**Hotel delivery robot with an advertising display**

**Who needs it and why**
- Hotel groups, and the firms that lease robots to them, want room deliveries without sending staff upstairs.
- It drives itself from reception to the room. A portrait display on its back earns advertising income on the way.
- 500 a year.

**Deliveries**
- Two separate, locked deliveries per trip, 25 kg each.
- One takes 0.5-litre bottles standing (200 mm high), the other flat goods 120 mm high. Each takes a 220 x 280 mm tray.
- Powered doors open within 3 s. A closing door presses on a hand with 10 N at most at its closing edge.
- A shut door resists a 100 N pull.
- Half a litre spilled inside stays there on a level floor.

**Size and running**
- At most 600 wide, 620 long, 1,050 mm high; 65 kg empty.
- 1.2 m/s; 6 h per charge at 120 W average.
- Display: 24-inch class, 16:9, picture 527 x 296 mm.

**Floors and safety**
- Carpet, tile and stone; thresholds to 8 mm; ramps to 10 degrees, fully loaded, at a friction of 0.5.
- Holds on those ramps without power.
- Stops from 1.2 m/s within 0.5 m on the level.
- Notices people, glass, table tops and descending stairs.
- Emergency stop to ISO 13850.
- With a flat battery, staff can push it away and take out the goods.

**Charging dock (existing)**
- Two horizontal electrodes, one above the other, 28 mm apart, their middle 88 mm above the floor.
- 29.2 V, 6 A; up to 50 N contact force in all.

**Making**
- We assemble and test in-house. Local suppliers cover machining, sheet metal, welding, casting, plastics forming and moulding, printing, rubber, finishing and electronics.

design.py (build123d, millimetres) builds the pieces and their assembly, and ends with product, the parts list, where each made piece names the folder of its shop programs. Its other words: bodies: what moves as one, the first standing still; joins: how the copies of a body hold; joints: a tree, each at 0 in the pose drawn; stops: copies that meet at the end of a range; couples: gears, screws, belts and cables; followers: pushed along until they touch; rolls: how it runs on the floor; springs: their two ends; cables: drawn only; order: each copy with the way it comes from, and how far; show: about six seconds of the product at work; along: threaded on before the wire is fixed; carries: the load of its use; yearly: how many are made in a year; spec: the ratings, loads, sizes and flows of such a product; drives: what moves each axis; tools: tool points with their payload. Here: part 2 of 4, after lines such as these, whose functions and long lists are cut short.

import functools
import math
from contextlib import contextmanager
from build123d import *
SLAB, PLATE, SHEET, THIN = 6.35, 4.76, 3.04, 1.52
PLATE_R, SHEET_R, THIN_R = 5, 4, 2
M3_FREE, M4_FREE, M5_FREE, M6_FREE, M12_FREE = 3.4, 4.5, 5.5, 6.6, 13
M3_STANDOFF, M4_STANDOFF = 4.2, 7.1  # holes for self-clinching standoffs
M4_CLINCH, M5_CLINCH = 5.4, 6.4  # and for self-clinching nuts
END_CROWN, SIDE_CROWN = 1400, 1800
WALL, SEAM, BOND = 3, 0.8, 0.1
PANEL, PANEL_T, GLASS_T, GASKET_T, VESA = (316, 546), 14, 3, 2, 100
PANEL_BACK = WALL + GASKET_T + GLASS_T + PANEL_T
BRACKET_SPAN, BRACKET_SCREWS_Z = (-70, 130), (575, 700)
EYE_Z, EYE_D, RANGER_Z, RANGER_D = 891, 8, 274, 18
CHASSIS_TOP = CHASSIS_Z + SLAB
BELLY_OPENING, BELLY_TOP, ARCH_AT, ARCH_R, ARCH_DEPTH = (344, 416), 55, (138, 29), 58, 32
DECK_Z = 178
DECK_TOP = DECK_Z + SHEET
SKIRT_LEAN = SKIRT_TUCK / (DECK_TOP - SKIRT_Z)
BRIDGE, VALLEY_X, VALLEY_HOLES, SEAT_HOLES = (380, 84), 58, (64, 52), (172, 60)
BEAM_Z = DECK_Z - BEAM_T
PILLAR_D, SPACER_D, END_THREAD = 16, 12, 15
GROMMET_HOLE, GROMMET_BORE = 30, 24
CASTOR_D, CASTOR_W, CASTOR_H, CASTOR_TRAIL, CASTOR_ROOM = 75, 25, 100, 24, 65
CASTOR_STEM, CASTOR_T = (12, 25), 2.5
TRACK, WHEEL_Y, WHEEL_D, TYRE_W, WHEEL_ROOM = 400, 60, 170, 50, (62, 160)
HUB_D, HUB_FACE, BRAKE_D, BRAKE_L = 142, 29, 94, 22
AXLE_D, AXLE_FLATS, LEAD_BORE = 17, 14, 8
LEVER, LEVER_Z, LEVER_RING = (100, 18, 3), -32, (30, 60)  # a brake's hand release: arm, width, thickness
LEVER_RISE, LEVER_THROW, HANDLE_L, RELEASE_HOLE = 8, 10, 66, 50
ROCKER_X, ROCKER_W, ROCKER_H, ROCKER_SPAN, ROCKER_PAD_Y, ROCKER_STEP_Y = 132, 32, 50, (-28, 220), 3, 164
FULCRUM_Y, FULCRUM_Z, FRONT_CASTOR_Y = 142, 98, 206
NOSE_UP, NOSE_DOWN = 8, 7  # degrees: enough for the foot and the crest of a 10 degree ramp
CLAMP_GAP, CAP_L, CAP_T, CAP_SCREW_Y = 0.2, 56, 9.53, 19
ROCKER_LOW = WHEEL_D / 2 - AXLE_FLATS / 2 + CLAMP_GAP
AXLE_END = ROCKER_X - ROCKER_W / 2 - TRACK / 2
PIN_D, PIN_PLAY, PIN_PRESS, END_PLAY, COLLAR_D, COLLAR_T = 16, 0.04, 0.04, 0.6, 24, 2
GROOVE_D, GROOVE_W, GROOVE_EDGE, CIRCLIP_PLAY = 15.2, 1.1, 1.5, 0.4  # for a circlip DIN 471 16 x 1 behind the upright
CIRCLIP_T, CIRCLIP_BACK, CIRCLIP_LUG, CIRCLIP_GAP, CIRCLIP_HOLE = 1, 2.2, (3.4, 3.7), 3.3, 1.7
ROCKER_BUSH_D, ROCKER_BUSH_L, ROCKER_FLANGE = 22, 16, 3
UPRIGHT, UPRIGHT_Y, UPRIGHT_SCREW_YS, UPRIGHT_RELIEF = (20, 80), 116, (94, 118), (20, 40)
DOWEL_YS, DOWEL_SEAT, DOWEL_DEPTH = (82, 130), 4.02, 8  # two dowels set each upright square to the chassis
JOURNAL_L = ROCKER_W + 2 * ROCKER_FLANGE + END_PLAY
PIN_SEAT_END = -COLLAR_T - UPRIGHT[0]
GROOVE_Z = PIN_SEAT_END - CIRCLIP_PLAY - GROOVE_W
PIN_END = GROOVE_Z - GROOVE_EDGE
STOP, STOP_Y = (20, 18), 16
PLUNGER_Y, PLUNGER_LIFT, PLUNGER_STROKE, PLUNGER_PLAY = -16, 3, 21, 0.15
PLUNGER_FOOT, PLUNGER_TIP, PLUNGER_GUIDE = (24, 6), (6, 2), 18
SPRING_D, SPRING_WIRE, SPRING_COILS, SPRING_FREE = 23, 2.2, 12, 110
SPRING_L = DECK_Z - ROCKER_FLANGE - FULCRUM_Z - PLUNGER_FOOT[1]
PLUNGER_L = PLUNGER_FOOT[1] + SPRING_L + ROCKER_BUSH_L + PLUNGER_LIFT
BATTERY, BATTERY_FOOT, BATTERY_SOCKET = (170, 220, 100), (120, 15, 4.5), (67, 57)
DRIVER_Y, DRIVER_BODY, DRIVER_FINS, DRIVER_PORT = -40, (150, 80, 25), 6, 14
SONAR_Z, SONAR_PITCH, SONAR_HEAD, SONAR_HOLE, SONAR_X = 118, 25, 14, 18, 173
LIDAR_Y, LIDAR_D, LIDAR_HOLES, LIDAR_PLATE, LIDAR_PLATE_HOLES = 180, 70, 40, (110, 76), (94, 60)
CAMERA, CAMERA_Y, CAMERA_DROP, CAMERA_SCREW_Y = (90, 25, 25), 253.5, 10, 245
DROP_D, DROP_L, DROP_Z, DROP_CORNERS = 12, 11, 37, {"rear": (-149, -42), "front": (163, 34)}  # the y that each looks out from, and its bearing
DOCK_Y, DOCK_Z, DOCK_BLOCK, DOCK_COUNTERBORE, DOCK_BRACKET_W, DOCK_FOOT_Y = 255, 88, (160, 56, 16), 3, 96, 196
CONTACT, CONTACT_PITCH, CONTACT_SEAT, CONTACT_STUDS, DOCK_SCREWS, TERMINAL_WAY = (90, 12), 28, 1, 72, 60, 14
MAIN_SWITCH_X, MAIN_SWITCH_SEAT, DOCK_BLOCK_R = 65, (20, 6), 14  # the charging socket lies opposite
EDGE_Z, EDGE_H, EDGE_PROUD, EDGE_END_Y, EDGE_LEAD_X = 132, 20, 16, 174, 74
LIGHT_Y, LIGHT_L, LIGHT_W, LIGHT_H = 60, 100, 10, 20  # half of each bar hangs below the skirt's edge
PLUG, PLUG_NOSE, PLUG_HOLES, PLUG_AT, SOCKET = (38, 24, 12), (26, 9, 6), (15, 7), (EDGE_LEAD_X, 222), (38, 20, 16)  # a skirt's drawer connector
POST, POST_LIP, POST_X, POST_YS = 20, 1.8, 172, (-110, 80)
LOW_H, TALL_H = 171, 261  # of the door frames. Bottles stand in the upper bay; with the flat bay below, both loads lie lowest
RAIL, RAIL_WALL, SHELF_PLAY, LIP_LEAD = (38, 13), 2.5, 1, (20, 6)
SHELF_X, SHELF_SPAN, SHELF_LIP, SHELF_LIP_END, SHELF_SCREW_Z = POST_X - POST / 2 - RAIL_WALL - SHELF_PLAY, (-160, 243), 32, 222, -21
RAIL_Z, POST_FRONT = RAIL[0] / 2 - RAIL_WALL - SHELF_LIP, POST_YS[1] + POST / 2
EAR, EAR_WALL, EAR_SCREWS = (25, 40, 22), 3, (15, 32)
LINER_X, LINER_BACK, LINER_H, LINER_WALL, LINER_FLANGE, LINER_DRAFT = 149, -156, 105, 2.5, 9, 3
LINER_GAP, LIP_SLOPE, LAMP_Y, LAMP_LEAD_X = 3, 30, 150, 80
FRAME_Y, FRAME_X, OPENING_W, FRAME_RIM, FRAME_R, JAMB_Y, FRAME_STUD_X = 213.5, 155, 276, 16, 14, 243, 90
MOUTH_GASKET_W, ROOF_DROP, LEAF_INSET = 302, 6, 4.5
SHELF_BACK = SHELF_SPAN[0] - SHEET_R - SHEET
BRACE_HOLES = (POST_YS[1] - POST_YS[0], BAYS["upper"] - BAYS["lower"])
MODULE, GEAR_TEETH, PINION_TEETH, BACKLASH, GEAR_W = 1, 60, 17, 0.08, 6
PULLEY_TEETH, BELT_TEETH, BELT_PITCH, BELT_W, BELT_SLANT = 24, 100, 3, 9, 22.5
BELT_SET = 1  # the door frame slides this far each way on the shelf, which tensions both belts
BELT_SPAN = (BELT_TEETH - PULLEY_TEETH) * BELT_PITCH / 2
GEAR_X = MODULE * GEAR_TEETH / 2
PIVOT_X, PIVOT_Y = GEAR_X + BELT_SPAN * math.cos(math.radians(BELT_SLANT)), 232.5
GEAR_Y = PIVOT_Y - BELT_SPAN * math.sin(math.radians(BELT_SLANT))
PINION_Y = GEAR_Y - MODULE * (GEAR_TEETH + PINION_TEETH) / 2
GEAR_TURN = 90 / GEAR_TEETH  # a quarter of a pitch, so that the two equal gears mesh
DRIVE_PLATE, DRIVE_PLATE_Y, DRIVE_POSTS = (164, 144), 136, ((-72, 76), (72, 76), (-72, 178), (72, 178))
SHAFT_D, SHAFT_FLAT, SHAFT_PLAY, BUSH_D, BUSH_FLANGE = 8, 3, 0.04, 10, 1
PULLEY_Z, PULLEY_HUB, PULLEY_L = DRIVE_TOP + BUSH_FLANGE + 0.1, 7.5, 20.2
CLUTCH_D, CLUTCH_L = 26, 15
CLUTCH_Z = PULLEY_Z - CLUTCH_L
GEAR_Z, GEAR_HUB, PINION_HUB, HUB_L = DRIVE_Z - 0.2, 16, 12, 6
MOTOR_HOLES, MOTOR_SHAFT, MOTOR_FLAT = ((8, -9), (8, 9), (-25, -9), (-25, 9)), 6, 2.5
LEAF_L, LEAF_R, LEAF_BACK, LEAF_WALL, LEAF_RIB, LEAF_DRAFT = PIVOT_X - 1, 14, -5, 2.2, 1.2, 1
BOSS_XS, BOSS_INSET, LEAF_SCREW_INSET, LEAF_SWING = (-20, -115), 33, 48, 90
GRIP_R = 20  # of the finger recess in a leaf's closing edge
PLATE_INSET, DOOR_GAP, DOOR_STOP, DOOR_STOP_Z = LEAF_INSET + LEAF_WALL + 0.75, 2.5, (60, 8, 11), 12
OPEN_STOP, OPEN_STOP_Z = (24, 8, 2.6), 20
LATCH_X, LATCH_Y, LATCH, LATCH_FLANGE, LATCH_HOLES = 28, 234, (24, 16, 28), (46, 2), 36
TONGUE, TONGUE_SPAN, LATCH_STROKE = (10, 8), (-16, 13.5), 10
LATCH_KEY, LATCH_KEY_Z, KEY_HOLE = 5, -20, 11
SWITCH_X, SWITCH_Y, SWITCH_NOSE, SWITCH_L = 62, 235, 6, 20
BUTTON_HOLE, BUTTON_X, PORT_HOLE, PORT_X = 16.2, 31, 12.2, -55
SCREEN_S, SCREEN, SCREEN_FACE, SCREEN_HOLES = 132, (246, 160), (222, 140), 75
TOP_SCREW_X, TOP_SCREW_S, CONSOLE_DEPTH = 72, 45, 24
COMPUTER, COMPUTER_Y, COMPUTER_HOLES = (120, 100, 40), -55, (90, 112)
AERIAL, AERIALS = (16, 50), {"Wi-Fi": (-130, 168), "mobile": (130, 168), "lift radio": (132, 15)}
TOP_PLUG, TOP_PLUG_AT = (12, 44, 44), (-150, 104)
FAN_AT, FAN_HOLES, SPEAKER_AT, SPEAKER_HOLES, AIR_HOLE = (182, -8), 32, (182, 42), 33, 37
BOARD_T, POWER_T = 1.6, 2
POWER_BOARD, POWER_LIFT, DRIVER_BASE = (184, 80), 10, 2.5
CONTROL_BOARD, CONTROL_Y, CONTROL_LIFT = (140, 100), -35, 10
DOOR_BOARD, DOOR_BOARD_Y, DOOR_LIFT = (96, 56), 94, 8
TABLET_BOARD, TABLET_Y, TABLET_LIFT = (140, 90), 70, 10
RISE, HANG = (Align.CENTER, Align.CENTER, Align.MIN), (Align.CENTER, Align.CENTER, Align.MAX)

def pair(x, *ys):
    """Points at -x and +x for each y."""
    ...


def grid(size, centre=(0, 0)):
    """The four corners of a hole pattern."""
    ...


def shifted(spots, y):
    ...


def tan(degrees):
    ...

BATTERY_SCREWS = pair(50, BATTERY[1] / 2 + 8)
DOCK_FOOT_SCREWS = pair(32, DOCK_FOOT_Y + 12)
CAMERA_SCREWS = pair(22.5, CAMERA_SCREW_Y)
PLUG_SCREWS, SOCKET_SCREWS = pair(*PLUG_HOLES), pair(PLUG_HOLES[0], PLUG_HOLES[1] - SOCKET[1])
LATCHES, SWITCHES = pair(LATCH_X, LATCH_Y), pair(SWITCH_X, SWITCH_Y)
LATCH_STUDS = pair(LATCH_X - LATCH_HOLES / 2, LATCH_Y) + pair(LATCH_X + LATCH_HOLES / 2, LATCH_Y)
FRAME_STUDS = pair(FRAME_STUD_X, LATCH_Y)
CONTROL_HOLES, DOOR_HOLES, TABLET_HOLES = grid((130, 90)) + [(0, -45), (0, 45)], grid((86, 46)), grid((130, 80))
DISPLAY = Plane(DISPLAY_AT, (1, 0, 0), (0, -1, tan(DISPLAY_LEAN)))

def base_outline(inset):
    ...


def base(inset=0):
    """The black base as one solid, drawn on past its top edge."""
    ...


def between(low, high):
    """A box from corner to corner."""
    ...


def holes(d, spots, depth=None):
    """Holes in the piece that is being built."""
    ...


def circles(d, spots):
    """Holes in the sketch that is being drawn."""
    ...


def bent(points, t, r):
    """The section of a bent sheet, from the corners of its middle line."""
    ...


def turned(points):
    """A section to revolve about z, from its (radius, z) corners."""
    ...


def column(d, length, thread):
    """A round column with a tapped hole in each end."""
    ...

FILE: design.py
def make_display_bracket():  # VESA 100
    x, (low, high) = POST_X + POST / 2 + THIN / 2, BRACKET_SPAN
    screws = [DISPLAY.offset(-PANEL_BACK).to_local_coords(Vector(0, POST_YS[0], z)) for z in BRACKET_SCREWS_Z]
    with BuildPart() as bracket:
        extrude(Plane.XZ.offset(-low) * bent([(-x, -120), (-x, -THIN / 2), (x, -THIN / 2), (x, -120)], THIN, THIN_R), high - low, dir=(0, 1, 0))
        with BuildSketch(Plane.YZ) as cheek:
            Polygon((low, 0), (low, -20), (screws[0].Y - 14, screws[0].Z - 10), (high, screws[1].Z - 10), (high, 0), align=None)
            fillet(cheek.vertices().sort_by(Axis.Y)[:2], 6)
            circles(M5_FREE, [(s.Y, s.Z) for s in screws])
        extrude(amount=x + THIN, both=True, mode=Mode.INTERSECT)
        holes(M4_FREE, grid((VESA, VESA)))
        with BuildSketch():
            with Locations(*pair(118, (low + high) / 2)):
                RectangleRounded(76, high - low - 60, 12)
        extrude(amount=-THIN, mode=Mode.SUBTRACT)
    return bracket.part


def make_dock_bracket():
    low, y = CHASSIS_TOP + SHEET / 2, DOCK_Y - SHEET / 2
    with BuildPart() as bracket:
        extrude(Plane.YZ * bent([(DOCK_FOOT_Y, low), (y, low), (y, DOCK_Z + DOCK_BLOCK[1] / 2)], SHEET, SHEET_R), DOCK_BRACKET_W / 2, both=True)
        holes(M6_FREE, DOCK_FOOT_SCREWS)
        with BuildSketch(Plane.XZ.offset(-DOCK_Y)):
            with Locations((0, DOCK_Z)):
                with GridLocations(CONTACT_STUDS + 20, CONTACT_PITCH, 2, 2):
                    SlotCenterToCenter(20, TERMINAL_WAY)  # open toward the sides, for the ring terminals
                with GridLocations(DOCK_SCREWS, 0, 2, 1):
                    Circle(M4_CLINCH / 2)
        extrude(amount=SHEET, mode=Mode.SUBTRACT)
    return bracket.part


def contact_seats():
    with BuildSketch() as sketch:
        with GridLocations(0, CONTACT_PITCH, 1, 2):
            SlotOverall(CONTACT[0] + 0.4, CONTACT[1] + 0.4)
    return sketch.sketch


def make_contact_block():
    with BuildPart() as block:
        with BuildSketch():
            RectangleRounded(*DOCK_BLOCK[:2], DOCK_BLOCK_R)
        extrude(amount=-DOCK_BLOCK[2])
        extrude(contact_seats(), -CONTACT_SEAT, mode=Mode.SUBTRACT)
        holes(M4_FREE, grid((CONTACT_STUDS, CONTACT_PITCH)))
        with GridLocations(DOCK_SCREWS, 0, 2, 1):
            CounterBoreHole(M4_FREE / 2, 4.5, DOCK_COUNTERBORE)
        with Locations(*pair(MAIN_SWITCH_X, 0)):  # sunk, so that the dock touches neither switch nor socket
            CounterBoreHole(BUTTON_HOLE / 2, MAIN_SWITCH_SEAT[0] / 2, MAIN_SWITCH_SEAT[1])
    return block.part


def make_charging_strip():
    with BuildPart() as strip:
        with BuildSketch():
            SlotOverall(*CONTACT)
            circles(4, pair(CONTACT_STUDS / 2, 0))
        extrude(amount=SHEET)
    return strip.part


# ---------------------------------------------------------------- Rockers

def make_rocker():
    (tail, nose), top = ROCKER_SPAN, ROCKER_LOW + ROCKER_H
    with BuildPart() as rocker:
        with BuildSketch(Plane.YZ):
            Polygon((tail, ROCKER_LOW), (ROCKER_STEP_Y, ROCKER_LOW), (ROCKER_STEP_Y, CASTOR_H), (nose, CASTOR_H), (nose, top), (ROCKER_PAD_Y, top), (ROCKER_PAD_Y, FULCRUM_Z), (tail, FULCRUM_Z), align=None)
            with Locations((WHEEL_Y, WHEEL_D / 2)):
                Rectangle(AXLE_D + 0.1, AXLE_FLATS, mode=Mode.SUBTRACT)
            circles(ROCKER_BUSH_D, [(FULCRUM_Y, FULCRUM_Z)])
        extrude(amount=ROCKER_W / 2, both=True)
        chamfer(rocker.edges().filter_by(GeomType.CIRCLE), 0.5)
        holes(6, [(0, WHEEL_Y + y, ROCKER_LOW) for y in (-CAP_SCREW_Y, CAP_SCREW_Y)], END_THREAD + 1)
        holes(CASTOR_STEM[0], [(0, FRONT_CASTOR_Y, CASTOR_H)])
    return rocker.part


def make_upright():
    length = BEAM_Z - CHASSIS_TOP
    with BuildPart() as upright:
        Box(*UPRIGHT, length, align=RISE)
        holes(PIN_D, [Location((0, FULCRUM_Y - UPRIGHT_Y, FULCRUM_Z - CHASSIS_TOP), (0, 90, 0))])
        chamfer(upright.edges().filter_by(GeomType.CIRCLE), 0.5)
        holes(6, [(0, y - UPRIGHT_Y, z) for y in UPRIGHT_SCREW_YS for z in (0, length)], END_THREAD)
        holes(DOWEL_SEAT, [(0, y - UPRIGHT_Y, 0) for y in DOWEL_YS], DOWEL_DEPTH)
        with Locations((0, (UPRIGHT[1] - UPRIGHT_RELIEF[0]) / 2, 0)):
            Box(UPRIGHT[0], *UPRIGHT_RELIEF, align=RISE, mode=Mode.SUBTRACT)  # the front castor swings past here
    return upright.part


def make_rocker_pin():  # pressed into its upright as far as the collar, so that the journal's length alone sets the end play
    seat, journal = (PIN_D + PIN_PRESS) / 2, (PIN_D - PIN_PLAY) / 2
    pilot = [(0, PIN_END), (journal - 0.3, PIN_END), (journal, PIN_END + 0.3), (journal, PIN_SEAT_END)]  # it leads the seat into the bore
    with BuildPart() as part:
        revolve(turned([*pilot, (seat, PIN_SEAT_END + 0.3), (seat, -COLLAR_T), (COLLAR_D / 2, -COLLAR_T), (COLLAR_D / 2, 0),
                        (journal, 0), (journal, JOURNAL_L - 0.5), (journal - 0.5, JOURNAL_L), (0, JOURNAL_L)]))
        with BuildSketch(Plane.XY.offset(GROOVE_Z)):
            Circle(seat)
            Circle(GROOVE_D / 2, mode=Mode.SUBTRACT)
        extrude(amount=GROOVE_W, mode=Mode.SUBTRACT)
        holes(8, [(0, 0, JOURNAL_L)], END_THREAD + 2)
    return part.part


def plunger_section():
    """From the tip over the spring's seat and guide to the stem."""
    (foot, seat), (tip, cone), stem = PLUNGER_FOOT, PLUNGER_TIP, (PIN_D - PLUNGER_PLAY) / 2
    shoulder = seat + SPRING_L - PLUNGER_STROKE
    return [(tip / 2, 0), (foot / 2, cone), (foot / 2, seat), (PLUNGER_GUIDE / 2, seat), (PLUNGER_GUIDE / 2, shoulder), (stem, shoulder), (stem, PLUNGER_L - 0.5), (stem - 0.5, PLUNGER_L)]


def make_plunger():
    with BuildPart() as plunger:
        revolve(turned([(0, 0), *plunger_section(), (0, PLUNGER_L)]))
        holes(8, [(0, 0, PLUNGER_L)], END_THREAD + 2)
    return plunger.part


def make_release_handle():  # reaches from a brake's lever, behind the tyre, to the hole in the skirt
    return column(SPACER_D, HANDLE_L, 6)


def make_axle_cap():
    with BuildPart() as cap:
        with BuildSketch():
            RectangleRounded(ROCKER_W, CAP_L, 3)
            circles(M6_FREE, [(0, -CAP_SCREW_Y), (0, CAP_SCREW_Y)])
        extrude(amount=CAP_T)
    return cap.part


def tube(outside, bore, length):
    with BuildPart() as part:
        Cylinder(outside / 2, length, align=RISE)
        Hole(bore / 2)
    return part.part


def make_rocker_spring():  # 2.2 N/mm
    return tube(SPRING_D, SPRING_D - 2 * SPRING_WIRE, SPRING_L)


def tail_at(z, angle):
    """The height of a face of the rocker at the stops, when its nose is up by this angle."""
    return FULCRUM_Z + (z - FULCRUM_Z) / math.cos(math.radians(angle)) + (STOP_Y - FULCRUM_Y) * tan(angle)


DROOP_STOP_L = round(tail_at(ROCKER_LOW, NOSE_UP) - CHASSIS_TOP, 1)
BUMP_STOP_L = round(DECK_Z - tail_at(ROCKER_LOW + ROCKER_H, -NOSE_DOWN), 1)


def rocker_stop(length, angle):
    """A rubber block, cut to the lean at which the rocker's tail meets it."""
    half = STOP[1] / 2
    with BuildPart() as stop:
        with BuildSketch(Plane.YZ):
            Polygon((-half, 0), (half, 0), (half, length + half * tan(angle)), (-half, length - half * tan(angle)), align=None)
        extrude(amount=STOP[0] / 2, both=True)
    return stop.part


def make_bump_stop():
    return rocker_stop(BUMP_STOP_L, NOSE_DOWN)


def make_droop_stop():
    return rocker_stop(DROOP_STOP_L, NOSE_UP)


# ---------------------------------------------------------------- Bays and doors

def make_shelf():
    x, back, (rear, front) = SHELF_X - SHEET / 2, SHELF_BACK + SHEET / 2, SHELF_SPAN
    with BuildPart() as shelf:
        extrude(Plane.XZ.offset(-rear) * bent([(-x, -SHELF_LIP), (-x, -SHEET / 2), (x, -SHEET / 2), (x, -SHELF_LIP)], SHEET, SHEET_R), front - rear, dir=(0, 1, 0))
        extrude(Plane.YZ * bent([(back, -SHELF_LIP), (back, -SHEET / 2), (0, -SHEET / 2)], SHEET, SHEET_R), SHELF_X - RAIL[1], both=True)  # rear lip, which passes between the rails
        with BuildSketch(Plane.YZ):
            Polygon((rear, -SHELF_LIP), (rear + LIP_LEAD[0], -SHELF_LIP), (rear, LIP_LEAD[1] - SHELF_LIP), align=None)
        extrude(amount=SHELF_X, both=True, mode=Mode.SUBTRACT)  # lead-in
        with BuildSketch() as plan:
            Rectangle(2 * (SHELF_X - 12), 2 * front)
            fillet(plan.vertices(), 4)
            Rectangle(2 * SHELF_X + 2, 2 * SHELF_LIP_END)
        extrude(amount=2 * SHELF_LIP, both=True, mode=Mode.INTERSECT)
        holes(SHAFT_D + 3, pair(PIVOT_X, PIVOT_Y))
        holes(BUSH_D, pair(GEAR_X, GEAR_Y))
        holes(M4_STANDOFF, DRIVE_POSTS)
        holes(6, SWITCHES)
        with BuildSketch():
            with Locations(*FRAME_STUDS, *LATCH_STUDS):
                SlotCenterToCenter(2 * BELT_SET, M4_FREE, 90)
            with Locations(*LATCHES):
                RectangleRounded(TONGUE[0] + 1.5, TONGUE[1] + 1 + 2 * BELT_SET, 0.5)
        extrude(amount=-SHEET, mode=Mode.SUBTRACT)
        holes(M5_CLINCH, [Location((0, POST_FRONT + y, SHELF_SCREW_Z), (0, 90, 0)) for y in EAR_SCREWS])
        holes(M5_CLINCH, [Location((x, y, SHELF_SCREW_Z), (90, 0, 0)) for x, y in pair(BRACE_HOLES[0] / 2, back)], SHEET)
    return shelf.part


def liner(height, inset=0, lip=False):
    """Tub or roof as one solid on its flange, drawn on past the mouth. A lip slopes from its floor to the level of the door frame's opening."""
    shrink, front = inset * tan(45 - LINER_DRAFT / 2), FRAME_Y + 45
    with BuildPart() as solid:
        with BuildSketch(Plane.XY.offset(LINER_WALL - inset)):
            with Locations((0, (LINER_BACK + front) / 2)):
                RectangleRounded(2 * (LINER_X - shrink), front - LINER_BACK - 2 * shrink, 30 - shrink)
        extrude(amount=height - LINER_WALL, taper=LINER_DRAFT)
        if lip:
            crest = Plane((0, FRAME_Y - LINER_GAP, height - FRAME_RIM), (1, 0, 0), (0, tan(LIP_SLOPE), 1))
            split(bisect_by=crest.offset(LINER_WALL - inset), keep=Keep.BOTTOM)
            fillet(solid.faces().sort_by(Axis.Z)[-1].edges().sort_by(Axis.Y)[-1], 20 - inset)
        walls = solid.faces().filter_by(lambda face: abs(face.normal_at().Z) < 0.1)
        fillet([edge for wall in walls for edge in wall.edges() if edge.bounding_box().min.Z > height / 3], 14 - inset)
        with Locations((0, (LINER_BACK + front) / 2, LINER_WALL - inset)):
            Box(2 * LINER_X + 40, front - LINER_BACK + 40, 10, align=HANG)
        fillet(solid.faces().filter_by(Axis.Z).sort_by(Axis.Z)[1].inner_wires()[0].edges(), 2 + inset)
    return solid.part


def liner_half(height, lip=False):
    with BuildPart() as half:
        add(liner(height, 0, lip))
        add(liner(height, LINER_WALL, lip), mode=Mode.SUBTRACT)
        add(between((-LINER_X - LINER_FLANGE, LINER_BACK - LINER_FLANGE, 0), (LINER_X + LINER_FLANGE, FRAME_Y - LINER_GAP, 2 * height)), mode=Mode.INTERSECT)
    return half.part


def make_liner_tub():  # without a hole: it keeps a spill of a litre, which is wiped out over its lip
    return liner_half(LINER_H, lip=True)


def roof_height(h):
    return h - ROOF_DROP - LINER_H


def liner_roof(h):
    with BuildPart() as roof:
        add(liner_half(roof_height(h)))
        holes(M4_FREE, [(LAMP_LEAD_X, LAMP_Y)])
    return roof.part


def make_liner_roof():
    return liner_roof(TALL_H)


def make_low_liner_roof():
    return liner_roof(LOW_H)


def mouth_gasket(h):
    with BuildPart() as gasket:
        with BuildSketch():
            RectangleRounded(MOUTH_GASKET_W, h - 2, FRAME_R)
            RectangleRounded(OPENING_W, h - 2 * FRAME_RIM, FRAME_R, mode=Mode.SUBTRACT)
        extrude(amount=1.5 * LINER_GAP)  # the liner's rim squeezes it by a third
    return gasket.part


def make_mouth_gasket():
    return mouth_gasket(TALL_H)


def make_low_mouth_gasket():
    return mouth_gasket(LOW_H)


def door_frame(h):
    back, front, bend = FRAME_Y + SHEET / 2, SHELF_SPAN[1], SHEET + SHEET_R
    x, top = FRAME_X - SHEET / 2, h - SHEET / 2
    with BuildPart() as frame:
        extrude(Plane.YZ * bent([(front, SHEET / 2), (back, SHEET / 2), (back, top), (front, top)], SHEET, SHEET_R), FRAME_X - bend, both=True)  # sill and lintel
        extrude(Plane.XY.offset(h / 2) * bent([(-x, JAMB_Y), (-x, back), (x, back), (x, JAMB_Y)], SHEET, SHEET_R), h / 2 - bend, both=True)  # jambs
        with BuildSketch(Plane.XZ.offset(-FRAME_Y)):
            with Locations((0, h / 2)):
                RectangleRounded(OPENING_W, h - 2 * FRAME_RIM, FRAME_R)
        extrude(amount=-SHEET, mode=Mode.SUBTRACT)
        holes(BUSH_D, pair(PIVOT_X, PIVOT_Y))
        holes(4, FRAME_STUDS + LATCH_STUDS, SHEET)
        holes(6.5 + 2 * BELT_SET, SWITCHES, SHEET)
        with BuildSketch():
            with Locations(*LATCHES):
                RectangleRounded(TONGUE[0] + 1.5, TONGUE[1] + 1, 0.5)
        extrude(amount=SHEET, mode=Mode.SUBTRACT)
    return frame.part


def make_door_frame():
    return door_frame(TALL_H)


def make_low_door_frame():
    return door_frame(LOW_H)


def make_open_stop():  # the open leaf's face meets it, beside each bush
    with BuildPart() as stop:
        Box(*OPEN_STOP, align=RISE)
    return stop.part


def make_door_stop():  # takes a push on the shut leaves into the frame, past belts and gears
    with BuildPart() as stop:
        Box(*DOOR_STOP, align=RISE)
    return stop.part


def leaf_bosses(h):
    return [(x, side * (h / 2 - BOSS_INSET)) for x in BOSS_XS for side in (-1, 1)]


def leaf_screws(h):
    return [(0, k * (h / 2 - LEAF_SCREW_INSET)) for k in (-1, 0, 1)]


def leaf_blank(h, inset=0):
    """A leaf as one solid: the pivot runs along y, the round knuckle lies about it."""
    with BuildPart() as solid:
        with BuildSketch(Plane.XY.offset(LEAF_BACK)):
            with Locations(((LEAF_R - LEAF_L) / 2, 0)):
                Rectangle(LEAF_L + LEAF_R - 2 * inset, h - 2 * (LEAF_INSET + inset))
        extrude(amount=LEAF_R - LEAF_BACK - inset, taper=LEAF_DRAFT)
        fillet(solid.edges().filter_by(Axis.Y).group_by(Axis.Z)[-1].sort_by(Axis.X)[-1], LEAF_R - inset)
        fillet(solid.edges().filter_by(lambda edge: edge.center().Z > LEAF_BACK + 0.1 and (abs(edge.center().Y) > 1 or edge.center().X < -LEAF_R)), 3 - inset)
    return solid.part


def door_leaf(h):
    ceiling = LEAF_R - LEAF_WALL + 0.5
    with BuildPart() as leaf:
        add(leaf_blank(h))
        add(leaf_blank(h, LEAF_WALL), mode=Mode.SUBTRACT)
        with Locations(*[(x, y, -SHAFT_FLAT) for x, y in leaf_bosses(h)]):
            Cone(2.7, 2.95, ceiling + SHAFT_FLAT, align=RISE)
            fillet(leaf.edges(Select.NEW), LEAF_WALL / 4)
            Cone(1.15, 1.05, ceiling + SHAFT_FLAT - 1, align=RISE, mode=Mode.SUBTRACT)
        with BuildSketch(Plane.YZ.offset(-LEAF_L + LEAF_WALL / 2)) as ribs:
            with GridLocations(h // 5, 0, 3, 1):
                half = [(LEAF_RIB / 2 - 0.12, 5), (LEAF_RIB / 2, LEAF_R - LEAF_WALL), (2 * LEAF_RIB, LEAF_R - LEAF_WALL), (2 * LEAF_RIB, ceiling)]
                Polygon(*half, *[(-y, z) for y, z in half[::-1]], align=None)
            fillet([corner for k, corner in enumerate(ribs.vertices().group_by(Axis.Y)[1].sort_by(Axis.X)) if k % 4 in (1, 2)], LEAF_WALL / 4)
        extrude(amount=LEAF_L - LEAF_WALL / 2)
        with Locations((-LEAF_L, 0, 0)):  # fingers reach in here and pull behind the front wall; the leaf plate closes the recess toward the bay
            Cone(GRIP_R - 1, GRIP_R, LEAF_R + 1, align=RISE, mode=Mode.SUBTRACT)
        with BuildSketch(Plane.XZ):  # saddles on the shaft
            Circle(SHAFT_D / 2 + 0.1)
            Polygon((-SHAFT_D / 2 - 0.1, 0), (-SHAFT_D / 2 - 0.25, LEAF_BACK), (SHAFT_D / 2 + 0.25, LEAF_BACK), (SHAFT_D / 2 + 0.1, 0), align=None)
        extrude(amount=h, both=True, mode=Mode.SUBTRACT)
        half, end = TONGUE[0] / 2 + 1.5, LATCH_Y - PIVOT_Y + TONGUE[1] / 2 + 1
        with BuildSketch(Plane.XZ.offset(h / 2 - LEAF_INSET), Plane.XZ.offset(LEAF_INSET - h / 2)):  # the latch's tongue rises through this notch and catches the leaf plate
            with Locations((LATCH_X - PIVOT_X, 0)):
                Polygon((-half - 0.2, LEAF_BACK), (half + 0.2, LEAF_BACK), (half, end), (-half, end), align=None)
        extrude(amount=2 * LEAF_WALL, both=True, mode=Mode.SUBTRACT)
    return leaf.part


def make_leaf():
    return door_leaf(TALL_H)


def make_low_leaf():
    return door_leaf(LOW_H)


def leaf_plate(h):
    with BuildPart() as plate:
        with BuildSketch():
            with Locations((SHAFT_D / 2, 0)):
                RectangleRounded(SHAFT_D / 2 + LEAF_L - LEAF_WALL - 1, h - 2 * PLATE_INSET, 2, align=(Align.MAX, Align.CENTER))
            circles(M3_FREE, leaf_bosses(h) + leaf_screws(h))
        extrude(amount=-THIN)
    return plate.part


def make_leaf_plate():
    return leaf_plate(TALL_H)


def make_low_leaf_plate():
    return leaf_plate(LOW_H)


GEAR_SHAFT_ENDS = (GEAR_Z - HUB_L - GEAR_W, -0.3)
GEAR_SHAFT_FLATS = ((GEAR_SHAFT_ENDS[0], GEAR_Z), (PULLEY_Z, PULLEY_Z + PULLEY_HUB))


def shaft(ends, flats, tapped=()):
    """An 8 mm shaft with flats toward +x."""
    with BuildPart() as part:
        with Locations((0, 0, ends[0])):
            Cylinder((SHAFT_D - SHAFT_PLAY) / 2, ends[1] - ends[0], align=RISE)
        chamfer(part.edges().filter_by(GeomType.CIRCLE), 0.5)
        for low, high in flats:
            add(between((SHAFT_FLAT, -SHAFT_D, low), (SHAFT_D, SHAFT_D, high)), mode=Mode.SUBTRACT)
        for z in tapped:
            holes(3, [Location((0, 0, z), (0, 90, 0))], SHAFT_D)
    return part.part


def door_shaft_sizes(h):
    """Its ends, its flats and its threads."""
    return (CLUTCH_Z, h + 1), ((CLUTCH_Z, CLUTCH_Z + PULLEY_HUB), (PLATE_INSET - 0.2, h - PLATE_INSET + 0.2)), [h / 2 + z for _, z in leaf_screws(h)]


def make_door_shaft():
    return shaft(*door_shaft_sizes(TALL_H))


def make_low_door_shaft():
    return shaft(*door_shaft_sizes(LOW_H))


def make_gear_shaft():
    return shaft(GEAR_SHAFT_ENDS, GEAR_SHAFT_FLATS)


def make_drive_plate():
    with BuildPart() as plate:
        with BuildSketch():
            with Locations((0, DRIVE_PLATE_Y)):
                RectangleRounded(*DRIVE_PLATE, 8)
            circles(M4_FREE, DRIVE_POSTS)
            circles(BUSH_D, pair(GEAR_X, GEAR_Y))
            circles(11, [(GEAR_X, PINION_Y)])
            circles(M3_FREE, [(GEAR_X + x, PINION_Y + y) for x, y in MOTOR_HOLES])
            circles(M3_STANDOFF, shifted(DOOR_HOLES, DOOR_BOARD_Y))
        extrude(amount=SHEET)
    return plate.part


def gear_outline(teeth):
    """Involute teeth of 20 degrees, the first on +x."""
    pitch = MODULE * teeth / 2
    base_r, root, tip = pitch * math.cos(math.radians(20)), pitch - 1.25 * MODULE, pitch + MODULE
    involute = lambda r: math.tan(a := math.acos(min(base_r / r, 1))) - a
    half = lambda r: (math.pi * MODULE / 2 - BACKLASH) / (2 * pitch) + involute(pitch) - involute(r)
    point = lambda k, side, r: (r * math.cos(a := 2 * math.pi * k / teeth + side * half(r)), r * math.sin(a))
    with BuildSketch() as sketch:
        with BuildLine():
            for k in range(teeth):
                for side in (-1, 1):
                    ThreePointArc(*(point(k, side, r) for r in (root, pitch, tip)))
                RadiusArc(point(k, -1, tip), point(k, 1, tip), -tip)
                RadiusArc(point(k, 1, root), point(k + 1, -1, root), -root)
        make_face()
    return sketch.face()


def spur_gear(teeth, hub, bore, screw_turn):
    """A gear that hangs below its hub, with a set screw."""
    with BuildPart() as gear:
        Cylinder(hub / 2, HUB_L, align=HANG)
        extrude(Pos(0, 0, -HUB_L) * gear_outline(teeth), GEAR_W, dir=(0, 0, -1))
        Hole(bore / 2)
        holes(3, [Rot(0, 0, screw_turn) * Location((hub / 2, 0, -HUB_L / 2), (0, 90, 0))], hub / 2)
    return gear.part

def make_gear():
    return spur_gear(GEAR_TEETH, GEAR_HUB, SHAFT_D, 90 - GEAR_TURN)


def make_pinion():
    return spur_gear(PINION_TEETH, PINION_HUB, MOTOR_SHAFT, 0)


# ---------------------------------------------------------------- Circuit boards

def bare_board(size, spots, t=BOARD_T):
    with BuildPart() as board:
        with BuildSketch():
            RectangleRounded(*size, 3)
            circles(3.2, spots)
        extrude(amount=t)
    return board.part


def make_power_board():
    return bare_board(POWER_BOARD, grid(SEAT_HOLES), POWER_T)


def make_control_board():
    return bare_board(CONTROL_BOARD, CONTROL_HOLES)


def make_door_board():
    return bare_board(DOOR_BOARD, DOOR_HOLES)


# ---------------------------------------------------------------- Bought parts

BUTTON_HEADS = {3: (5.7, 1.65, 2), 4: (7.6, 2.2, 2.5), 5: (9.5, 2.75, 3), 6: (10.5, 3.3, 4), 8: (14, 4.4, 5)}  # ISO 7380: head, height, key
TAPPING_HEADS = {2.9: (5.5, 2.4)}
WASHERS = {4: (12, 4.3, 1), 8: (24, 8.4, 2)}  # ISO 7093: outside, bore, thickness
NUT, TERMINAL_T, TERMINAL_L, TERMINAL_D = (7, 3.2), 0.8, 18.3, 4.9  # ISO 4032, M4; crimp ring terminal: ring, stud to the sleeve's end, sleeve
LOCK_NUTS = {4: (7, 3.2, 5), 5: (8, 4.7, 6.2), 12: (18, 10.8, 14.4)}  # ISO 10511: across flats, hexagon, height
CLINCH_NUTS = {4: (7.9, M4_CLINCH), 5: (8.7, M5_CLINCH)}  # body, shank


def make_screw(d, length):
    head, height, key = BUTTON_HEADS[d]
    with BuildPart() as screw:
        with BuildSketch(Plane.XZ):
            with BuildLine():
                Polyline((0.4 * d, height), (0, height), (0, -length), (0.4 * d, -length), (d / 2, 0.1 * d - length), (d / 2, 0), (head / 2, 0), (head / 2, 0.15 * height))
                RadiusArc((head / 2, 0.15 * height), (0.4 * d, height), -0.6 * head)
            make_face()
        revolve(axis=Axis.Z)
        with BuildSketch(Plane.XY.offset(height)):
            RegularPolygon(key / 2, 6, major_radius=False)
        extrude(amount=-0.6 * height, mode=Mode.SUBTRACT)
    return screw.part


def make_tapping_screw(d, length):
    head, height = TAPPING_HEADS[d]
    with BuildPart() as screw:
        revolve(turned([(0, -length), (0.1 * d, -length), (d / 2, 0.8 * d - length), (d / 2, 0), (head / 2, 0), (head / 2, 0.55 * height), (0.33 * head, height), (0, height)]))
        with Locations((0, 0, height), Location((0, 0, height), (0, 0, 90))):
            Box(0.5 * head, 0.12 * head, height, mode=Mode.SUBTRACT)
    return screw.part


def make_set_screw(d, length):
    with BuildPart() as screw:
        Cylinder(d / 2, length, align=HANG)
        chamfer(screw.edges().filter_by(GeomType.CIRCLE).sort_by(Axis.Z)[0], 0.12 * d)
        with BuildSketch():
            RegularPolygon(d / 4, 6, major_radius=False)
        extrude(amount=-d / 2, mode=Mode.SUBTRACT)
    return screw.part


def hexagon(flats, height, bore, depth=None, stud=0):
    with BuildPart() as part:
        with BuildSketch():
            RegularPolygon(flats / 2, 6, major_radius=False)
        extrude(amount=height)
        holes(bore, [(0, 0, height)], depth)
        if stud:
            Cylinder(bore / 2, stud, align=HANG)
    return part.part


def make_lock_nut(d):
    flats, body_h, height = LOCK_NUTS[d]
    with BuildPart() as nut:
        with BuildSketch():
            RegularPolygon(flats / 2, 6, major_radius=False)
        extrude(amount=body_h)
        with Locations((0, 0, body_h)):
            Cone(0.47 * flats, 0.4 * flats, height - body_h, align=RISE)
        Hole(d / 2)
    return nut.part


def make_clinch_nut(d):
    head, shank = CLINCH_NUTS[d]
    with BuildPart() as nut:
        revolve(turned([(d / 2, 2), (head / 2, 2), (head / 2, 0), (shank / 2, 0), (shank / 2, -0.9), (d / 2, -0.9)]))
    return nut.part


def cable_clip(foot, height, bore):
    """A loop on a stem and an adhesive foot; the cables run along its y."""
    with BuildPart() as clip:
        Box(foot, foot, 2, align=RISE)
        with BuildSketch(Plane.XZ):
            Rectangle(4, height, align=(Align.CENTER, Align.MIN))
            with Locations((0, height)):
                Circle(bore / 2 + 1.2)
            circles(bore, [(0, height)])
        extrude(amount=2.5, both=True)
    return clip.part


def pin(d, length):
    with BuildPart() as part:
        Cylinder(d / 2, length, align=RISE)
        chamfer(part.edges().filter_by(GeomType.CIRCLE), 0.2)
    return part.part


def flanged_bush(bore, outside, length, flange, t):
    with BuildPart() as bush:
        revolve(turned([(bore / 2, t), (flange / 2, t), (flange / 2, 0), (outside / 2, 0), (outside / 2, t - length + 0.4), (outside / 2 - 0.3, t - length), (bore / 2, t - length)]))
    return bush.part


def make_circlip():  # DIN 471, as it sits in its groove
    inner, (lug_w, lug_h) = GROOVE_D / 2, CIRCLIP_LUG
    lug_x = (CIRCLIP_GAP + lug_w) / 2
    with BuildPart() as ring:
        with BuildSketch() as flat:
            with Locations((0, 0.2 * CIRCLIP_BACK)):
                Circle(inner + 0.8 * CIRCLIP_BACK)  # off centre: the ring thins toward its lugs
            with Locations(*pair(lug_x, 0)):
                Rectangle(lug_w, PIN_D, align=(Align.CENTER, Align.MAX))
            Circle(inner + lug_h, mode=Mode.INTERSECT)
            Circle(inner, mode=Mode.SUBTRACT)
            Rectangle(CIRCLIP_GAP, PIN_D, align=(Align.CENTER, Align.MAX), mode=Mode.SUBTRACT)
            fillet(flat.vertices(), 0.3)
            circles(CIRCLIP_HOLE, pair(lug_x, -math.sqrt((inner + lug_h - CIRCLIP_HOLE) ** 2 - lug_x**2)))
        extrude(amount=CIRCLIP_T)
    return ring.part


def make_grommet():
    r, hole, flange = GROMMET_BORE / 2, GROMMET_HOLE / 2, GROMMET_HOLE / 2 + 2
    with BuildPart() as grommet:
        revolve(turned([(r, 2), (flange, 2), (flange, 0), (hole, 0), (hole, -SHEET), (flange, -SHEET), (flange, -SHEET - 2), (r, -SHEET - 2)]))
    return grommet.part


def make_slot_nut():
    with BuildPart() as nut:
        with BuildSketch(Plane.XZ):
            half = [(2.9, 1.4), (2.9, 0), (5, 0), (5, -1.4), (3.2, -3.2)]
            Polygon(*half[::-1], *[(-x, z) for x, z in half], align=None)
        extrude(amount=7.5, both=True)
        with Locations((0, 5, -2.7)):
            Sphere(1.5)  # sprung against the slot's floor, it keeps the nut at its height
        Hole(2.5)
    return nut.part


def make_ring_terminal():
    with BuildPart() as terminal:
        with BuildSketch():
            Circle(4.25)
            Rectangle(8, 3.4, align=(Align.MIN, Align.CENTER))
            circles(4.3, [(0, 0)])
        extrude(amount=TERMINAL_T)
        with BuildSketch(Plane.YZ.offset(TERMINAL_L)):
            with Locations((0, 2)):
                Circle(TERMINAL_D / 2)
        extrude(amount=-10.5)
    return terminal.part


def make_castor_stem():
    with BuildPart() as stem:
        Cylinder(CASTOR_STEM[0] / 2, CASTOR_STEM[1], align=RISE)
        with BuildSketch():
            RegularPolygon(12, 6, major_radius=False)
        extrude(amount=-5)
        revolve(turned([(0, -5), (16, -5), (20, -9), (4, -9), (4, -16.7), (6.5, -16.7), (5, -19), (0, -19)]))  # upper race and king pin
    return stem.part


def make_castor_fork():
    crown, axle, inside = -14, CASTOR_D / 2 - CASTOR_H, CASTOR_W + 5
    x = (inside + CASTOR_T) / 2
    with BuildPart() as fork:
        extrude(Plane.XZ * bent([(-x, -CASTOR_H), (-x, crown - CASTOR_T / 2), (x, crown - CASTOR_T / 2), (x, -CASTOR_H)], CASTOR_T, 3), CASTOR_D, both=True)
        with BuildSketch(Plane.YZ):
            Polygon((-22, crown), (-CASTOR_TRAIL - 9, axle - 2), (-CASTOR_TRAIL - 3, axle - 9), (-CASTOR_TRAIL + 7, axle - 8), (22, crown - 9), (22, crown), align=None)
        extrude(amount=CASTOR_D, both=True, mode=Mode.INTERSECT)
        with Locations((0, 0, crown)):
            Cone(22, 20, 5, align=RISE)  # lower race
        holes(8.1, [(0, 0, crown)], 8)
        with Locations(Location((0, -CASTOR_TRAIL, axle), (0, 90, 0))):
            Cylinder(3, 2 * x)
        for side in (-1, 1):
            with BuildSketch(Plane((side * (x + CASTOR_T / 2), -CASTOR_TRAIL, axle), (0, 1, 0), (side, 0, 0))):
                RegularPolygon(5, 6, major_radius=False)
            extrude(amount=4)
    return fork.part


def make_castor_wheel():
    with BuildPart() as wheel:
        Cylinder(CASTOR_D / 2, CASTOR_W)
        fillet(wheel.edges().filter_by(GeomType.CIRCLE), 5)
        holes(0.7 * CASTOR_D, [(0, 0, -CASTOR_W / 2), (0, 0, CASTOR_W / 2)], 4)
        Cylinder(8, CASTOR_W + 4.8)
        Hole(3.05)
    return wheel.part


def make_tyre():
    with BuildPart() as tyre:
        with BuildSketch(Plane.XZ) as sketch:
            with Locations(((WHEEL_D + HUB_D) / 4, 0)):
                Rectangle((WHEEL_D - HUB_D) / 2, TYRE_W)
            fillet(sketch.vertices().sort_by(Axis.X)[-2:], 9)
            circles(3, [(WHEEL_D / 2, z) for z in (-11, -4, 4, 11)])  # tread
        revolve(axis=Axis.Z)
    return tyre.part


def make_hub_rotor():
    r, side, bore = HUB_D / 2, TYRE_W / 2, AXLE_D / 2 + 0.05
    with BuildPart() as rotor:
        revolve(turned([(0, HUB_FACE), (21, HUB_FACE), (36, side), (r, side), (r, -side), (bore, -side), (bore, 6 - side), (r - 11, 6 - side), (r - 11, side - 6), (bore, side - 6), (bore, side), (0, side)]))
    return rotor.part


def make_hub_stator():
    r, core, side = AXLE_D / 2, HUB_D / 2 - 12, TYRE_W / 2
    with BuildPart() as stator:
        revolve(turned([(0, side - 0.1), (r, side - 0.1), (r, 15), (core, 15), (core, -15), (r, -15), (r, AXLE_END + 1), (r - 1, AXLE_END), (LEAD_BORE / 2, AXLE_END), (LEAD_BORE / 2, AXLE_END + 2), (0, AXLE_END + 2)]))
        with Locations(*[(x, y, AXLE_END) for x, y in pair(AXLE_FLATS / 2 + 5, 0)]):
            Box(10, AXLE_D, ROCKER_W + 1, align=RISE, mode=Mode.SUBTRACT)  # clamping flats
    return stator.part


def lever_outline(play=0):
    """A brake's release lever: the ring of its cam, and the arm along x."""
    (arm, width, _), (bore, ring) = LEVER, LEVER_RING
    with BuildSketch() as sketch:
        SlotCenterPoint((arm / 2, 0), (arm, 0), width + play)
        Circle(ring / 2 + play)
        Circle(bore / 2 - play, mode=Mode.SUBTRACT)
    return sketch.face()


def make_wheel_brake():
    with BuildPart() as brake:
        with Locations((0, 0, -TYRE_W / 2 - 0.5)):
            Cylinder(BRAKE_D / 2, BRAKE_L - 0.5, align=HANG)
        chamfer(brake.edges().filter_by(GeomType.CIRCLE).sort_by(Axis.Z)[0], 2)
        with BuildSketch(Plane.XY.offset(LEVER_Z - 0.05)):
            for turn in (-LEVER_THROW, LEVER_THROW):
                add(lever_outline(0.05), rotation=turn)
        extrude(amount=LEVER[2] + 0.1, mode=Mode.SUBTRACT)
        Hole(AXLE_D / 2)
    return brake.part


def make_brake_lever():  # pushed up or down, its cam lifts the brake and stays there; a switch in the brake then bars driving
    with BuildPart() as lever:
        extrude(Pos(0, 0, LEVER_Z) * lever_outline(), LEVER[2], dir=(0, 0, 1))
        holes(M6_FREE, [(LEVER[0], 0)])
    return lever.part


def make_blind_grommet():
    r = RELEASE_HOLE / 2
    with BuildPart() as grommet:
        revolve(turned([(0, 1.5), (r + 2, 1.5), (r + 3, 0), (r + 0.1, 0), (r + 0.1, -WALL), (r + 1, -WALL), (r, -WALL - 2), (r - 2, -WALL - 2), (r - 2, 0), (0, 0)]))
    return grommet.part


def make_skirt_plug():
    with BuildPart() as plug:
        Box(*PLUG, align=(Align.CENTER, Align.MIN, Align.MIN))
        with Locations((0, 0, PLUG[2] / 2)):
            Box(*PLUG_NOSE, align=(Align.CENTER, Align.MAX, Align.CENTER))
        chamfer(plug.faces().sort_by(Axis.Y)[0].edges(), 1.5)
        holes(M3_FREE, PLUG_SCREWS)
    return plug.part


def make_skirt_socket():
    with BuildPart() as socket:
        Box(*SOCKET, align=(Align.CENTER, Align.MAX, Align.MIN))
        with Locations((0, 0, PLUG[2] / 2)):
            Box(*(size + 0.4 for size in PLUG_NOSE), align=(Align.CENTER, Align.MAX, Align.CENTER), mode=Mode.SUBTRACT)
        chamfer(socket.faces().sort_by(Axis.Y)[-1].inner_wires()[0].edges(), 1.5)
        holes(3, [(x, y, SOCKET[2]) for x, y in SOCKET_SCREWS], 8)
    return socket.part


def make_drop_sensor():
    r = DROP_D / 2 - 0.05
    with BuildPart() as sensor:
        revolve(turned([(0, 0.4), (4.5, 0.4), (5, 1), (7.5, 1), (8, 0), (r, 0), (r, -DROP_L), (0, -DROP_L)]))
    return sensor.part


def make_aerial():  # it stands upright, and the tray is its ground plane
    d, height = AERIAL
    with BuildPart() as aerial:
        revolve(turned([(0, -6), (2, -6), (2, 0), (d / 2, 0), (d / 2, 8), (5, 11), (4, height - 2), (2.5, height), (0, height)]))
    return aerial.part


def make_top_plug():
    width, length, height = TOP_PLUG
    with BuildPart() as plug:
        Box(2 * width, length / 2, 2, align=RISE)
        Box(2, length / 2, height, align=RISE)
        with Locations((0, 0, height)):
            Box(width, length, height / 2, align=HANG)
    return plug.part


def make_battery():
    (width, length, _), (foot_w, foot_l, foot_t), (socket_x, socket_z) = BATTERY, BATTERY_FOOT, BATTERY_SOCKET
    with BuildPart() as battery:
        Box(*BATTERY, align=RISE)
        fillet(battery.edges(), 4)
        Box(foot_w, length + 2 * foot_l, foot_t, align=RISE)
        holes(M6_FREE, BATTERY_SCREWS)
        with Locations(*[(x, y, socket_z) for x, y in pair(socket_x, length / 2)]):
            Box(18, 16, 18)  # keyed sockets: the load, with the pack's fuse behind it; main switch and CAN
        with BuildSketch(Plane.XY.offset(socket_z)):  # handle
            with Locations((0, length / 2)):
                RectangleRounded(84, 64, 12)
                RectangleRounded(72, 52, 6, mode=Mode.SUBTRACT)
            split(bisect_by=Plane.XZ.offset(1 - length / 2), keep=Keep.BOTTOM)
        extrude(amount=6, both=True)
    return battery.part


def make_motor_driver():
    length, width, height = DRIVER_BODY
    with BuildPart() as driver:
        with BuildSketch():
            RectangleRounded(*POWER_BOARD, 3)
            circles(M3_FREE, grid(SEAT_HOLES))
        extrude(amount=DRIVER_BASE)
        Box(*DRIVER_BODY, align=RISE)
        with Locations((0, 0, height)):
            with GridLocations(10, 0, 14, 1):
                Box(2, width, DRIVER_FINS, align=RISE)
        with Locations(*[(x, y, DRIVER_PORT) for x, y in pair(length / 2, 0)]):
            Box(10, 36, 12)  # motor sockets
        with Locations((12, width / 2, DRIVER_PORT), (-45, width / 2, DRIVER_PORT)):
            Box(20, 10, 12)  # supply and bus sockets
    return driver.part


def make_lidar():
    with BuildPart() as lidar:
        revolve(turned([(0, 0), (LIDAR_D / 2, 0), (LIDAR_D / 2, 18), (31, 20), (29, 39), (26, 42), (0, 42)]))
        holes(3, grid((LIDAR_HOLES, LIDAR_HOLES)), 6)
    return lidar.part


def make_depth_camera():
    with BuildPart() as camera:
        with BuildSketch(Plane.XZ):
            RectangleRounded(CAMERA[0], CAMERA[2], 8)
        extrude(amount=CAMERA[1] / 2, both=True)
        holes(9, [Location((x, CAMERA[1] / 2, 0), (90, 0, 0)) for x in (-30, -12, 12, 30)], 1)
        holes(3, [(x, y - CAMERA_Y, CAMERA[2] / 2) for x, y in CAMERA_SCREWS], 8)
    return camera.part


def make_sonar():
    with BuildPart() as sonar:
        with Locations((0, 0, -10)):
            Box(2 * SONAR_PITCH - 2, 22, 12, align=HANG)
            with GridLocations(SONAR_PITCH, 0, 2, 1):
                Cylinder(SONAR_HEAD / 2, 10, align=RISE)
    return sonar.part


def make_sonar_boot():
    with BuildPart() as boot:
        with BuildSketch(Plane.XY.offset(-10)):
            SlotCenterToCenter(SONAR_PITCH, SONAR_HOLE + 3)
        extrude(amount=4)
        with Locations((0, 0, -10)):
            with GridLocations(SONAR_PITCH, 0, 2, 1):
                Cylinder(SONAR_HOLE / 2 + 0.1, 9.5, align=RISE)
        holes(SONAR_HEAD - 0.7, pair(SONAR_PITCH / 2, 0))  # stretched over the heads
    return boot.part


def make_ranger():
    r = RANGER_D / 2 - 0.05
    with BuildPart() as ranger:
        revolve(turned([(0, 0.8), (7, 0.8), (7.5, 1.8), (10.5, 1.8), (11.5, 0.8), (11.5, 0), (r, 0), (r, -18), (0, -18)]))
    return ranger.part


def make_eye():
    with BuildPart() as eye:
        Cylinder(EYE_D / 2 - 0.05, 9, align=HANG)
        with Locations((0, 0, -9)):
            Box(22, 16, 5, align=HANG)
    return eye.part


def make_safety_edge():  # round both front corners, proud of fascia and rub strip
    section = [(-EDGE_H / 2, EDGE_PROUD - 6), (-EDGE_H / 4, EDGE_PROUD), (EDGE_H / 4, EDGE_PROUD), (EDGE_H / 2, EDGE_PROUD - 6)]
    with BuildPart() as edge:
        loft([Pos(0, 0, EDGE_Z + h) * base_outline(SKIRT_LEAN * (DECK_TOP - EDGE_Z) - out) for h, out in section], ruled=True)
        split(bisect_by=Plane.XZ.offset(-EDGE_END_Y), keep=Keep.BOTTOM)
        add(base(-BOND), mode=Mode.SUBTRACT)
    return edge.part


def make_floor_light():  # it follows the crown of the skirt's side
    turn = math.degrees(LIGHT_L / SIDE_CROWN)
    corners = ((BOND, LIGHT_H / 2), (LIGHT_W, LIGHT_H / 2), (LIGHT_W, -LIGHT_H / 2), (LIGHT_W / 2, -LIGHT_H / 2), (BOND, 0))  # the lens faces outward and down
    section = [(SIDE_CROWN - WALL - depth - SKIRT_LEAN * (DECK_TOP - BELLY_TOP - h), BELLY_TOP + h) for depth, h in corners]
    with BuildPart() as light:
        revolve(Rot(0, 0, -turn / 2) * turned(section), Axis.Z, turn)
    return light.part


def slab(size, t, r, tapped=()):
    """A rounded slab that hangs below z = 0, with blind M4 holes in its back."""
    with BuildPart() as part:
        with BuildSketch():
            RectangleRounded(*size, r)
        extrude(amount=-t)
        if tapped:
            holes(4, [(x, y, -t) for x, y in tapped], 7)
    return part.part


def make_touch_screen():
    with BuildPart() as screen:
        with Locations((0, 0, -WALL - GASKET_T)):
            add(slab(SCREEN, 10, 6))
            add(slab((120, 110), CONSOLE_DEPTH - WALL - GASKET_T, 6, grid((SCREEN_HOLES, SCREEN_HOLES))))
        add(slab(SCREEN_FACE, 2 * WALL, 5))
    return screen.part


def make_computer():
    with BuildPart() as computer:
        with BuildSketch():
            RectangleRounded(COMPUTER[0], COMPUTER_HOLES[1] + 12, 4)
            circles(M4_FREE, grid(COMPUTER_HOLES))
        extrude(amount=2)
        Box(COMPUTER[0], COMPUTER[1], COMPUTER[2] - 8, align=RISE)
        with GridLocations(0, 8, 1, 13):
            Box(COMPUTER[0], 2, COMPUTER[2], align=RISE)
    return computer.part


def make_tablet_board():
    with BuildPart() as board:
        add(bare_board(TABLET_BOARD, TABLET_HOLES))
        with GridLocations(5, 0, 8, 1):
            Box(1.5, 36, 14, align=RISE)
        Box(36.5, 36, 5, align=RISE)
        with Locations(*pair(TABLET_BOARD[0] / 2 - 7, 0)):
            Box(14, 64, 12, align=RISE)  # rows of sockets
    return board.part


def make_fan_frame():
    with BuildPart() as frame:
        with BuildSketch():
            RectangleRounded(40, 40, 4)
            circles(37.4, [(0, 0)])
            circles(3.5, grid((FAN_HOLES, FAN_HOLES)))
        extrude(amount=10)
        with BuildSketch():
            Circle(10.5)
            with PolarLocations(14.5, 3):
                Rectangle(10, 2.5)
        extrude(amount=2)
    return frame.part


def make_fan_rotor():
    with BuildPart() as rotor:
        with Locations((0, 0, 2)):
            Cylinder(10.5, 7.5, align=RISE)
        with Locations((0, 0, 6)):
            with PolarLocations(13.5, 7):
                Box(8, 9, 0.8, rotation=(35, 0, 0))
    return rotor.part


def make_speaker():
    with BuildPart() as speaker:
        with BuildSketch():
            RectangleRounded(40, 40, 3)
            circles(3.2, grid((SPEAKER_HOLES, SPEAKER_HOLES)))
        extrude(amount=2)
        revolve(turned([(0, 2), (18, 2), (12, 10), (15, 10), (15, 20), (0, 20)]))
        Cone(17, 6, 6, align=RISE, mode=Mode.SUBTRACT)
    return speaker.part


def make_stop_body():
    with BuildPart() as switch:
        revolve(turned([(6.7, 5), (10, 5), (10, 0), (8, 0), (8, -9.5), (0, -9.5), (0, 0), (6.7, 0)]))
    return switch.part


def make_stop_head():
    with BuildPart() as head:
        with Locations((0, 0, 13)):
            Cylinder(15, 14, align=RISE)
        fillet(head.edges().group_by(Axis.Z)[-1], 7)
        with Locations((0, 0, 4.2)):
            Cylinder(6.65, 9, align=RISE)
    return head.part


def make_stop_contacts():
    with BuildPart() as contacts:
        with Locations((0, 0, -9.5)):
            Box(18, 18, 18.5, align=HANG)
        with Locations((0, 0, -28)):
            with GridLocations(8.8, 13, 2, 2):
                Box(2.8, 0.5, 6, align=HANG)
    return contacts.part


def panel_part(barrel, head, depth):
    """A round button or socket with a threaded barrel."""
    with BuildPart() as part:
        revolve(turned([(0, 2.3), (0.36 * barrel, 2.3), (0.38 * barrel, 2), (head / 2 - 1, 2), (head / 2, 1), (head / 2, 0), (barrel / 2, 0), (barrel / 2, -15), (0.4 * barrel, -15), (0.4 * barrel, -depth), (0, -depth)]))
    return part.part


def make_gearmotor():
    with BuildPart() as motor:
        with BuildSketch():
            with Locations((-8.5, 0)):
                RectangleRounded(46, 32, 3)
        extrude(amount=-25)
        Cylinder(5, 0.8, align=RISE)
        with Locations(Location((-47, 0, -12.5), (0, 90, 0))):
            Cylinder(12.2, 31)
        with Locations(*[(-66.5, y, -12.5) for y in (-8, 8)]):
            Box(8, 0.5, 2.8)
        holes(MOTOR_SHAFT + 0.1, [(0, 0, 0)], 24)
        holes(3, MOTOR_HOLES, 5)
    return motor.part


def make_gearmotor_shaft():
    with BuildPart() as part:
        with Locations((0, 0, -24)):
            Cylinder(MOTOR_SHAFT / 2 - 0.01, 38, align=RISE)
        add(between((MOTOR_FLAT, -3, 3), (3, 3, 14)), mode=Mode.SUBTRACT)
    return part.part


def make_pulley():  # HTD 3M
    r, flange = PULLEY_TEETH * BELT_PITCH / (2 * math.pi) - 0.38, 1.2
    with BuildPart() as pulley:
        with BuildSketch(Plane.XY.offset(PULLEY_HUB)):
            Circle(r)
            with PolarLocations(r, PULLEY_TEETH):
                SlotOverall(2.56, 2, mode=Mode.SUBTRACT)
        extrude(amount=PULLEY_L - PULLEY_HUB)
        with Locations((0, 0, PULLEY_HUB), (0, 0, PULLEY_L - flange)):
            Cylinder(13, flange, align=RISE)
        Cylinder(8, PULLEY_HUB, align=RISE)
        Hole(SHAFT_D / 2)
        holes(4, [Location((8, 0, PULLEY_HUB / 2), (0, 90, 0))], 6)
    return pulley.part


def make_clutch_pulley():
    with BuildPart() as pulley:
        with Locations((0, 0, CLUTCH_L)):
            add(make_pulley())
        split(bisect_by=Plane.XY.offset(CLUTCH_L + PULLEY_HUB))
        with Locations((0, 0, PULLEY_HUB)):
            Cylinder(CLUTCH_D / 2, CLUTCH_L, align=RISE)  # holds the friction discs and their spring
        Hole(6)
    return pulley.part


def make_clutch_hub():
    with BuildPart() as hub:
        Cylinder(8, PULLEY_HUB, align=RISE)
        Cylinder(6, CLUTCH_L + PULLEY_L, align=RISE)
        Hole(SHAFT_D / 2)
        holes(4, [Location((8, 0, PULLEY_HUB / 2), (0, 90, 0))], 6)
    return hub.part


def make_latch_body():
    with BuildPart() as latch:
        with BuildSketch():
            RectangleRounded(LATCH_FLANGE[0], LATCH[1], 2)
            circles(M4_FREE, pair(LATCH_HOLES / 2, 0))
        extrude(amount=-LATCH_FLANGE[1])
        Box(*LATCH, align=HANG)
        with BuildSketch(Plane((0, LATCH[1] / 2, LATCH_KEY_Z + SHEET), (0, 0, 1), (0, 1, 0))):
            RegularPolygon(LATCH_KEY / 3, 3, major_radius=False)
        extrude(amount=4.5)
        Box(TONGUE[0] + 0.2, TONGUE[1] + 0.2, LATCH_STROKE - TONGUE_SPAN[0] - SHEET, align=HANG, mode=Mode.SUBTRACT)
    return latch.part


def make_latch_tongue():  # bevelled, so that a leaf can be pushed shut over it
    (low, high), half = TONGUE_SPAN, TONGUE[1] / 2
    with BuildPart() as tongue:
        with BuildSketch(Plane.YZ):
            Polygon((-half, low), (half, low), (half, high + 1 - TONGUE[1]), (1 - half, high), (-half, high), align=None)
        extrude(amount=TONGUE[0] / 2, both=True)
    return tongue.part


def make_belt():
    r = PULLEY_TEETH * BELT_PITCH / (2 * math.pi)

    def point(s, out):  # s along half the loop, from the top of the first pulley
        turn = max(s - BELT_SPAN, 0) / r
        return min(s, BELT_SPAN) + (r + out) * math.sin(turn), (r + out) * math.cos(turn)

    half = [point((k + 0.5) * BELT_PITCH + u, out) for k in range(BELT_TEETH // 2) for u, out in ((-1, -0.37), (-0.5, -1.45), (0.5, -1.45), (1, -0.37))]
    with BuildPart() as belt:
        with BuildSketch():
            with Locations((BELT_SPAN / 2, 0)):
                SlotCenterToCenter(BELT_SPAN, 2 * (r + 0.8))
            Polygon(*(half + [(BELT_SPAN - x, -y) for x, y in half])[::-1], align=None, mode=Mode.SUBTRACT)
        extrude(amount=BELT_W / 2, both=True)
    return belt.part


def make_limit_switch():
    with BuildPart() as switch:
        with Locations((0, 0, -SWITCH_NOSE)):
            Cylinder(3, SWITCH_L, align=RISE)
        with BuildSketch():
            RegularPolygon(4, 6, major_radius=False)
        extrude(amount=2.5)
    return switch.part


# ---------------------------------------------------------------- Where each copy goes, in the order of assembly

PLACES, BODIES, JOINS, JOINTS, COUPLES, DRIVES, STOPS, WHEELS = {}, {"frame": []}, [], [], [], [], [], []
FOLLOWERS, SPRINGS = [], []
BENCHES = [[]]  # the product's steps, then those of each group that is being built aside
HERE, FLIP = Location(), Rot(180, 0, 0)
UP, DOWN, FRONT, REAR = (0, 0, 1), (0, 0, -1), (0, 1, 0), (0, -1, 0)


def xyz(vector):
    return [round(value, 4) for value in Vector(vector)]


def z_of(at):
    return Plane(at).z_dir


def on(z, spots, frame=HERE):
    return [frame * Pos(x, y, z) for x, y in spots]


def under(z, spots, frame=HERE):
    return [at * FLIP for at in on(z, spots, frame)]


def place(piece, at, body="frame", **joins):
    """Adds a copy, with its joins (press=other, glue=other), and gives its name."""
    PLACES.setdefault(piece, []).append(at)
    name = f"{piece}-{len(PLACES[piece])}"
    BODIES.setdefault(body, []).append(name)
    JOINS.extend([name, other, how] for how, other in joins.items())
    return name


def step(copies, way=UP, travel=40, **words):
    """Puts copies in from one way, or along a path."""
    first = not BENCHES[-1]
    BENCHES[-1].append({"put": copies} | (words or ({} if first else {"from": xyz(way), "travel": travel})))


def fit(piece, at, body="frame", way=None, travel=40, **joins):
    """Adds one copy and puts it in, along its own z if no way is given."""
    name = place(piece, at, body, **joins)
    step([name], way or z_of(at), travel)
    return name
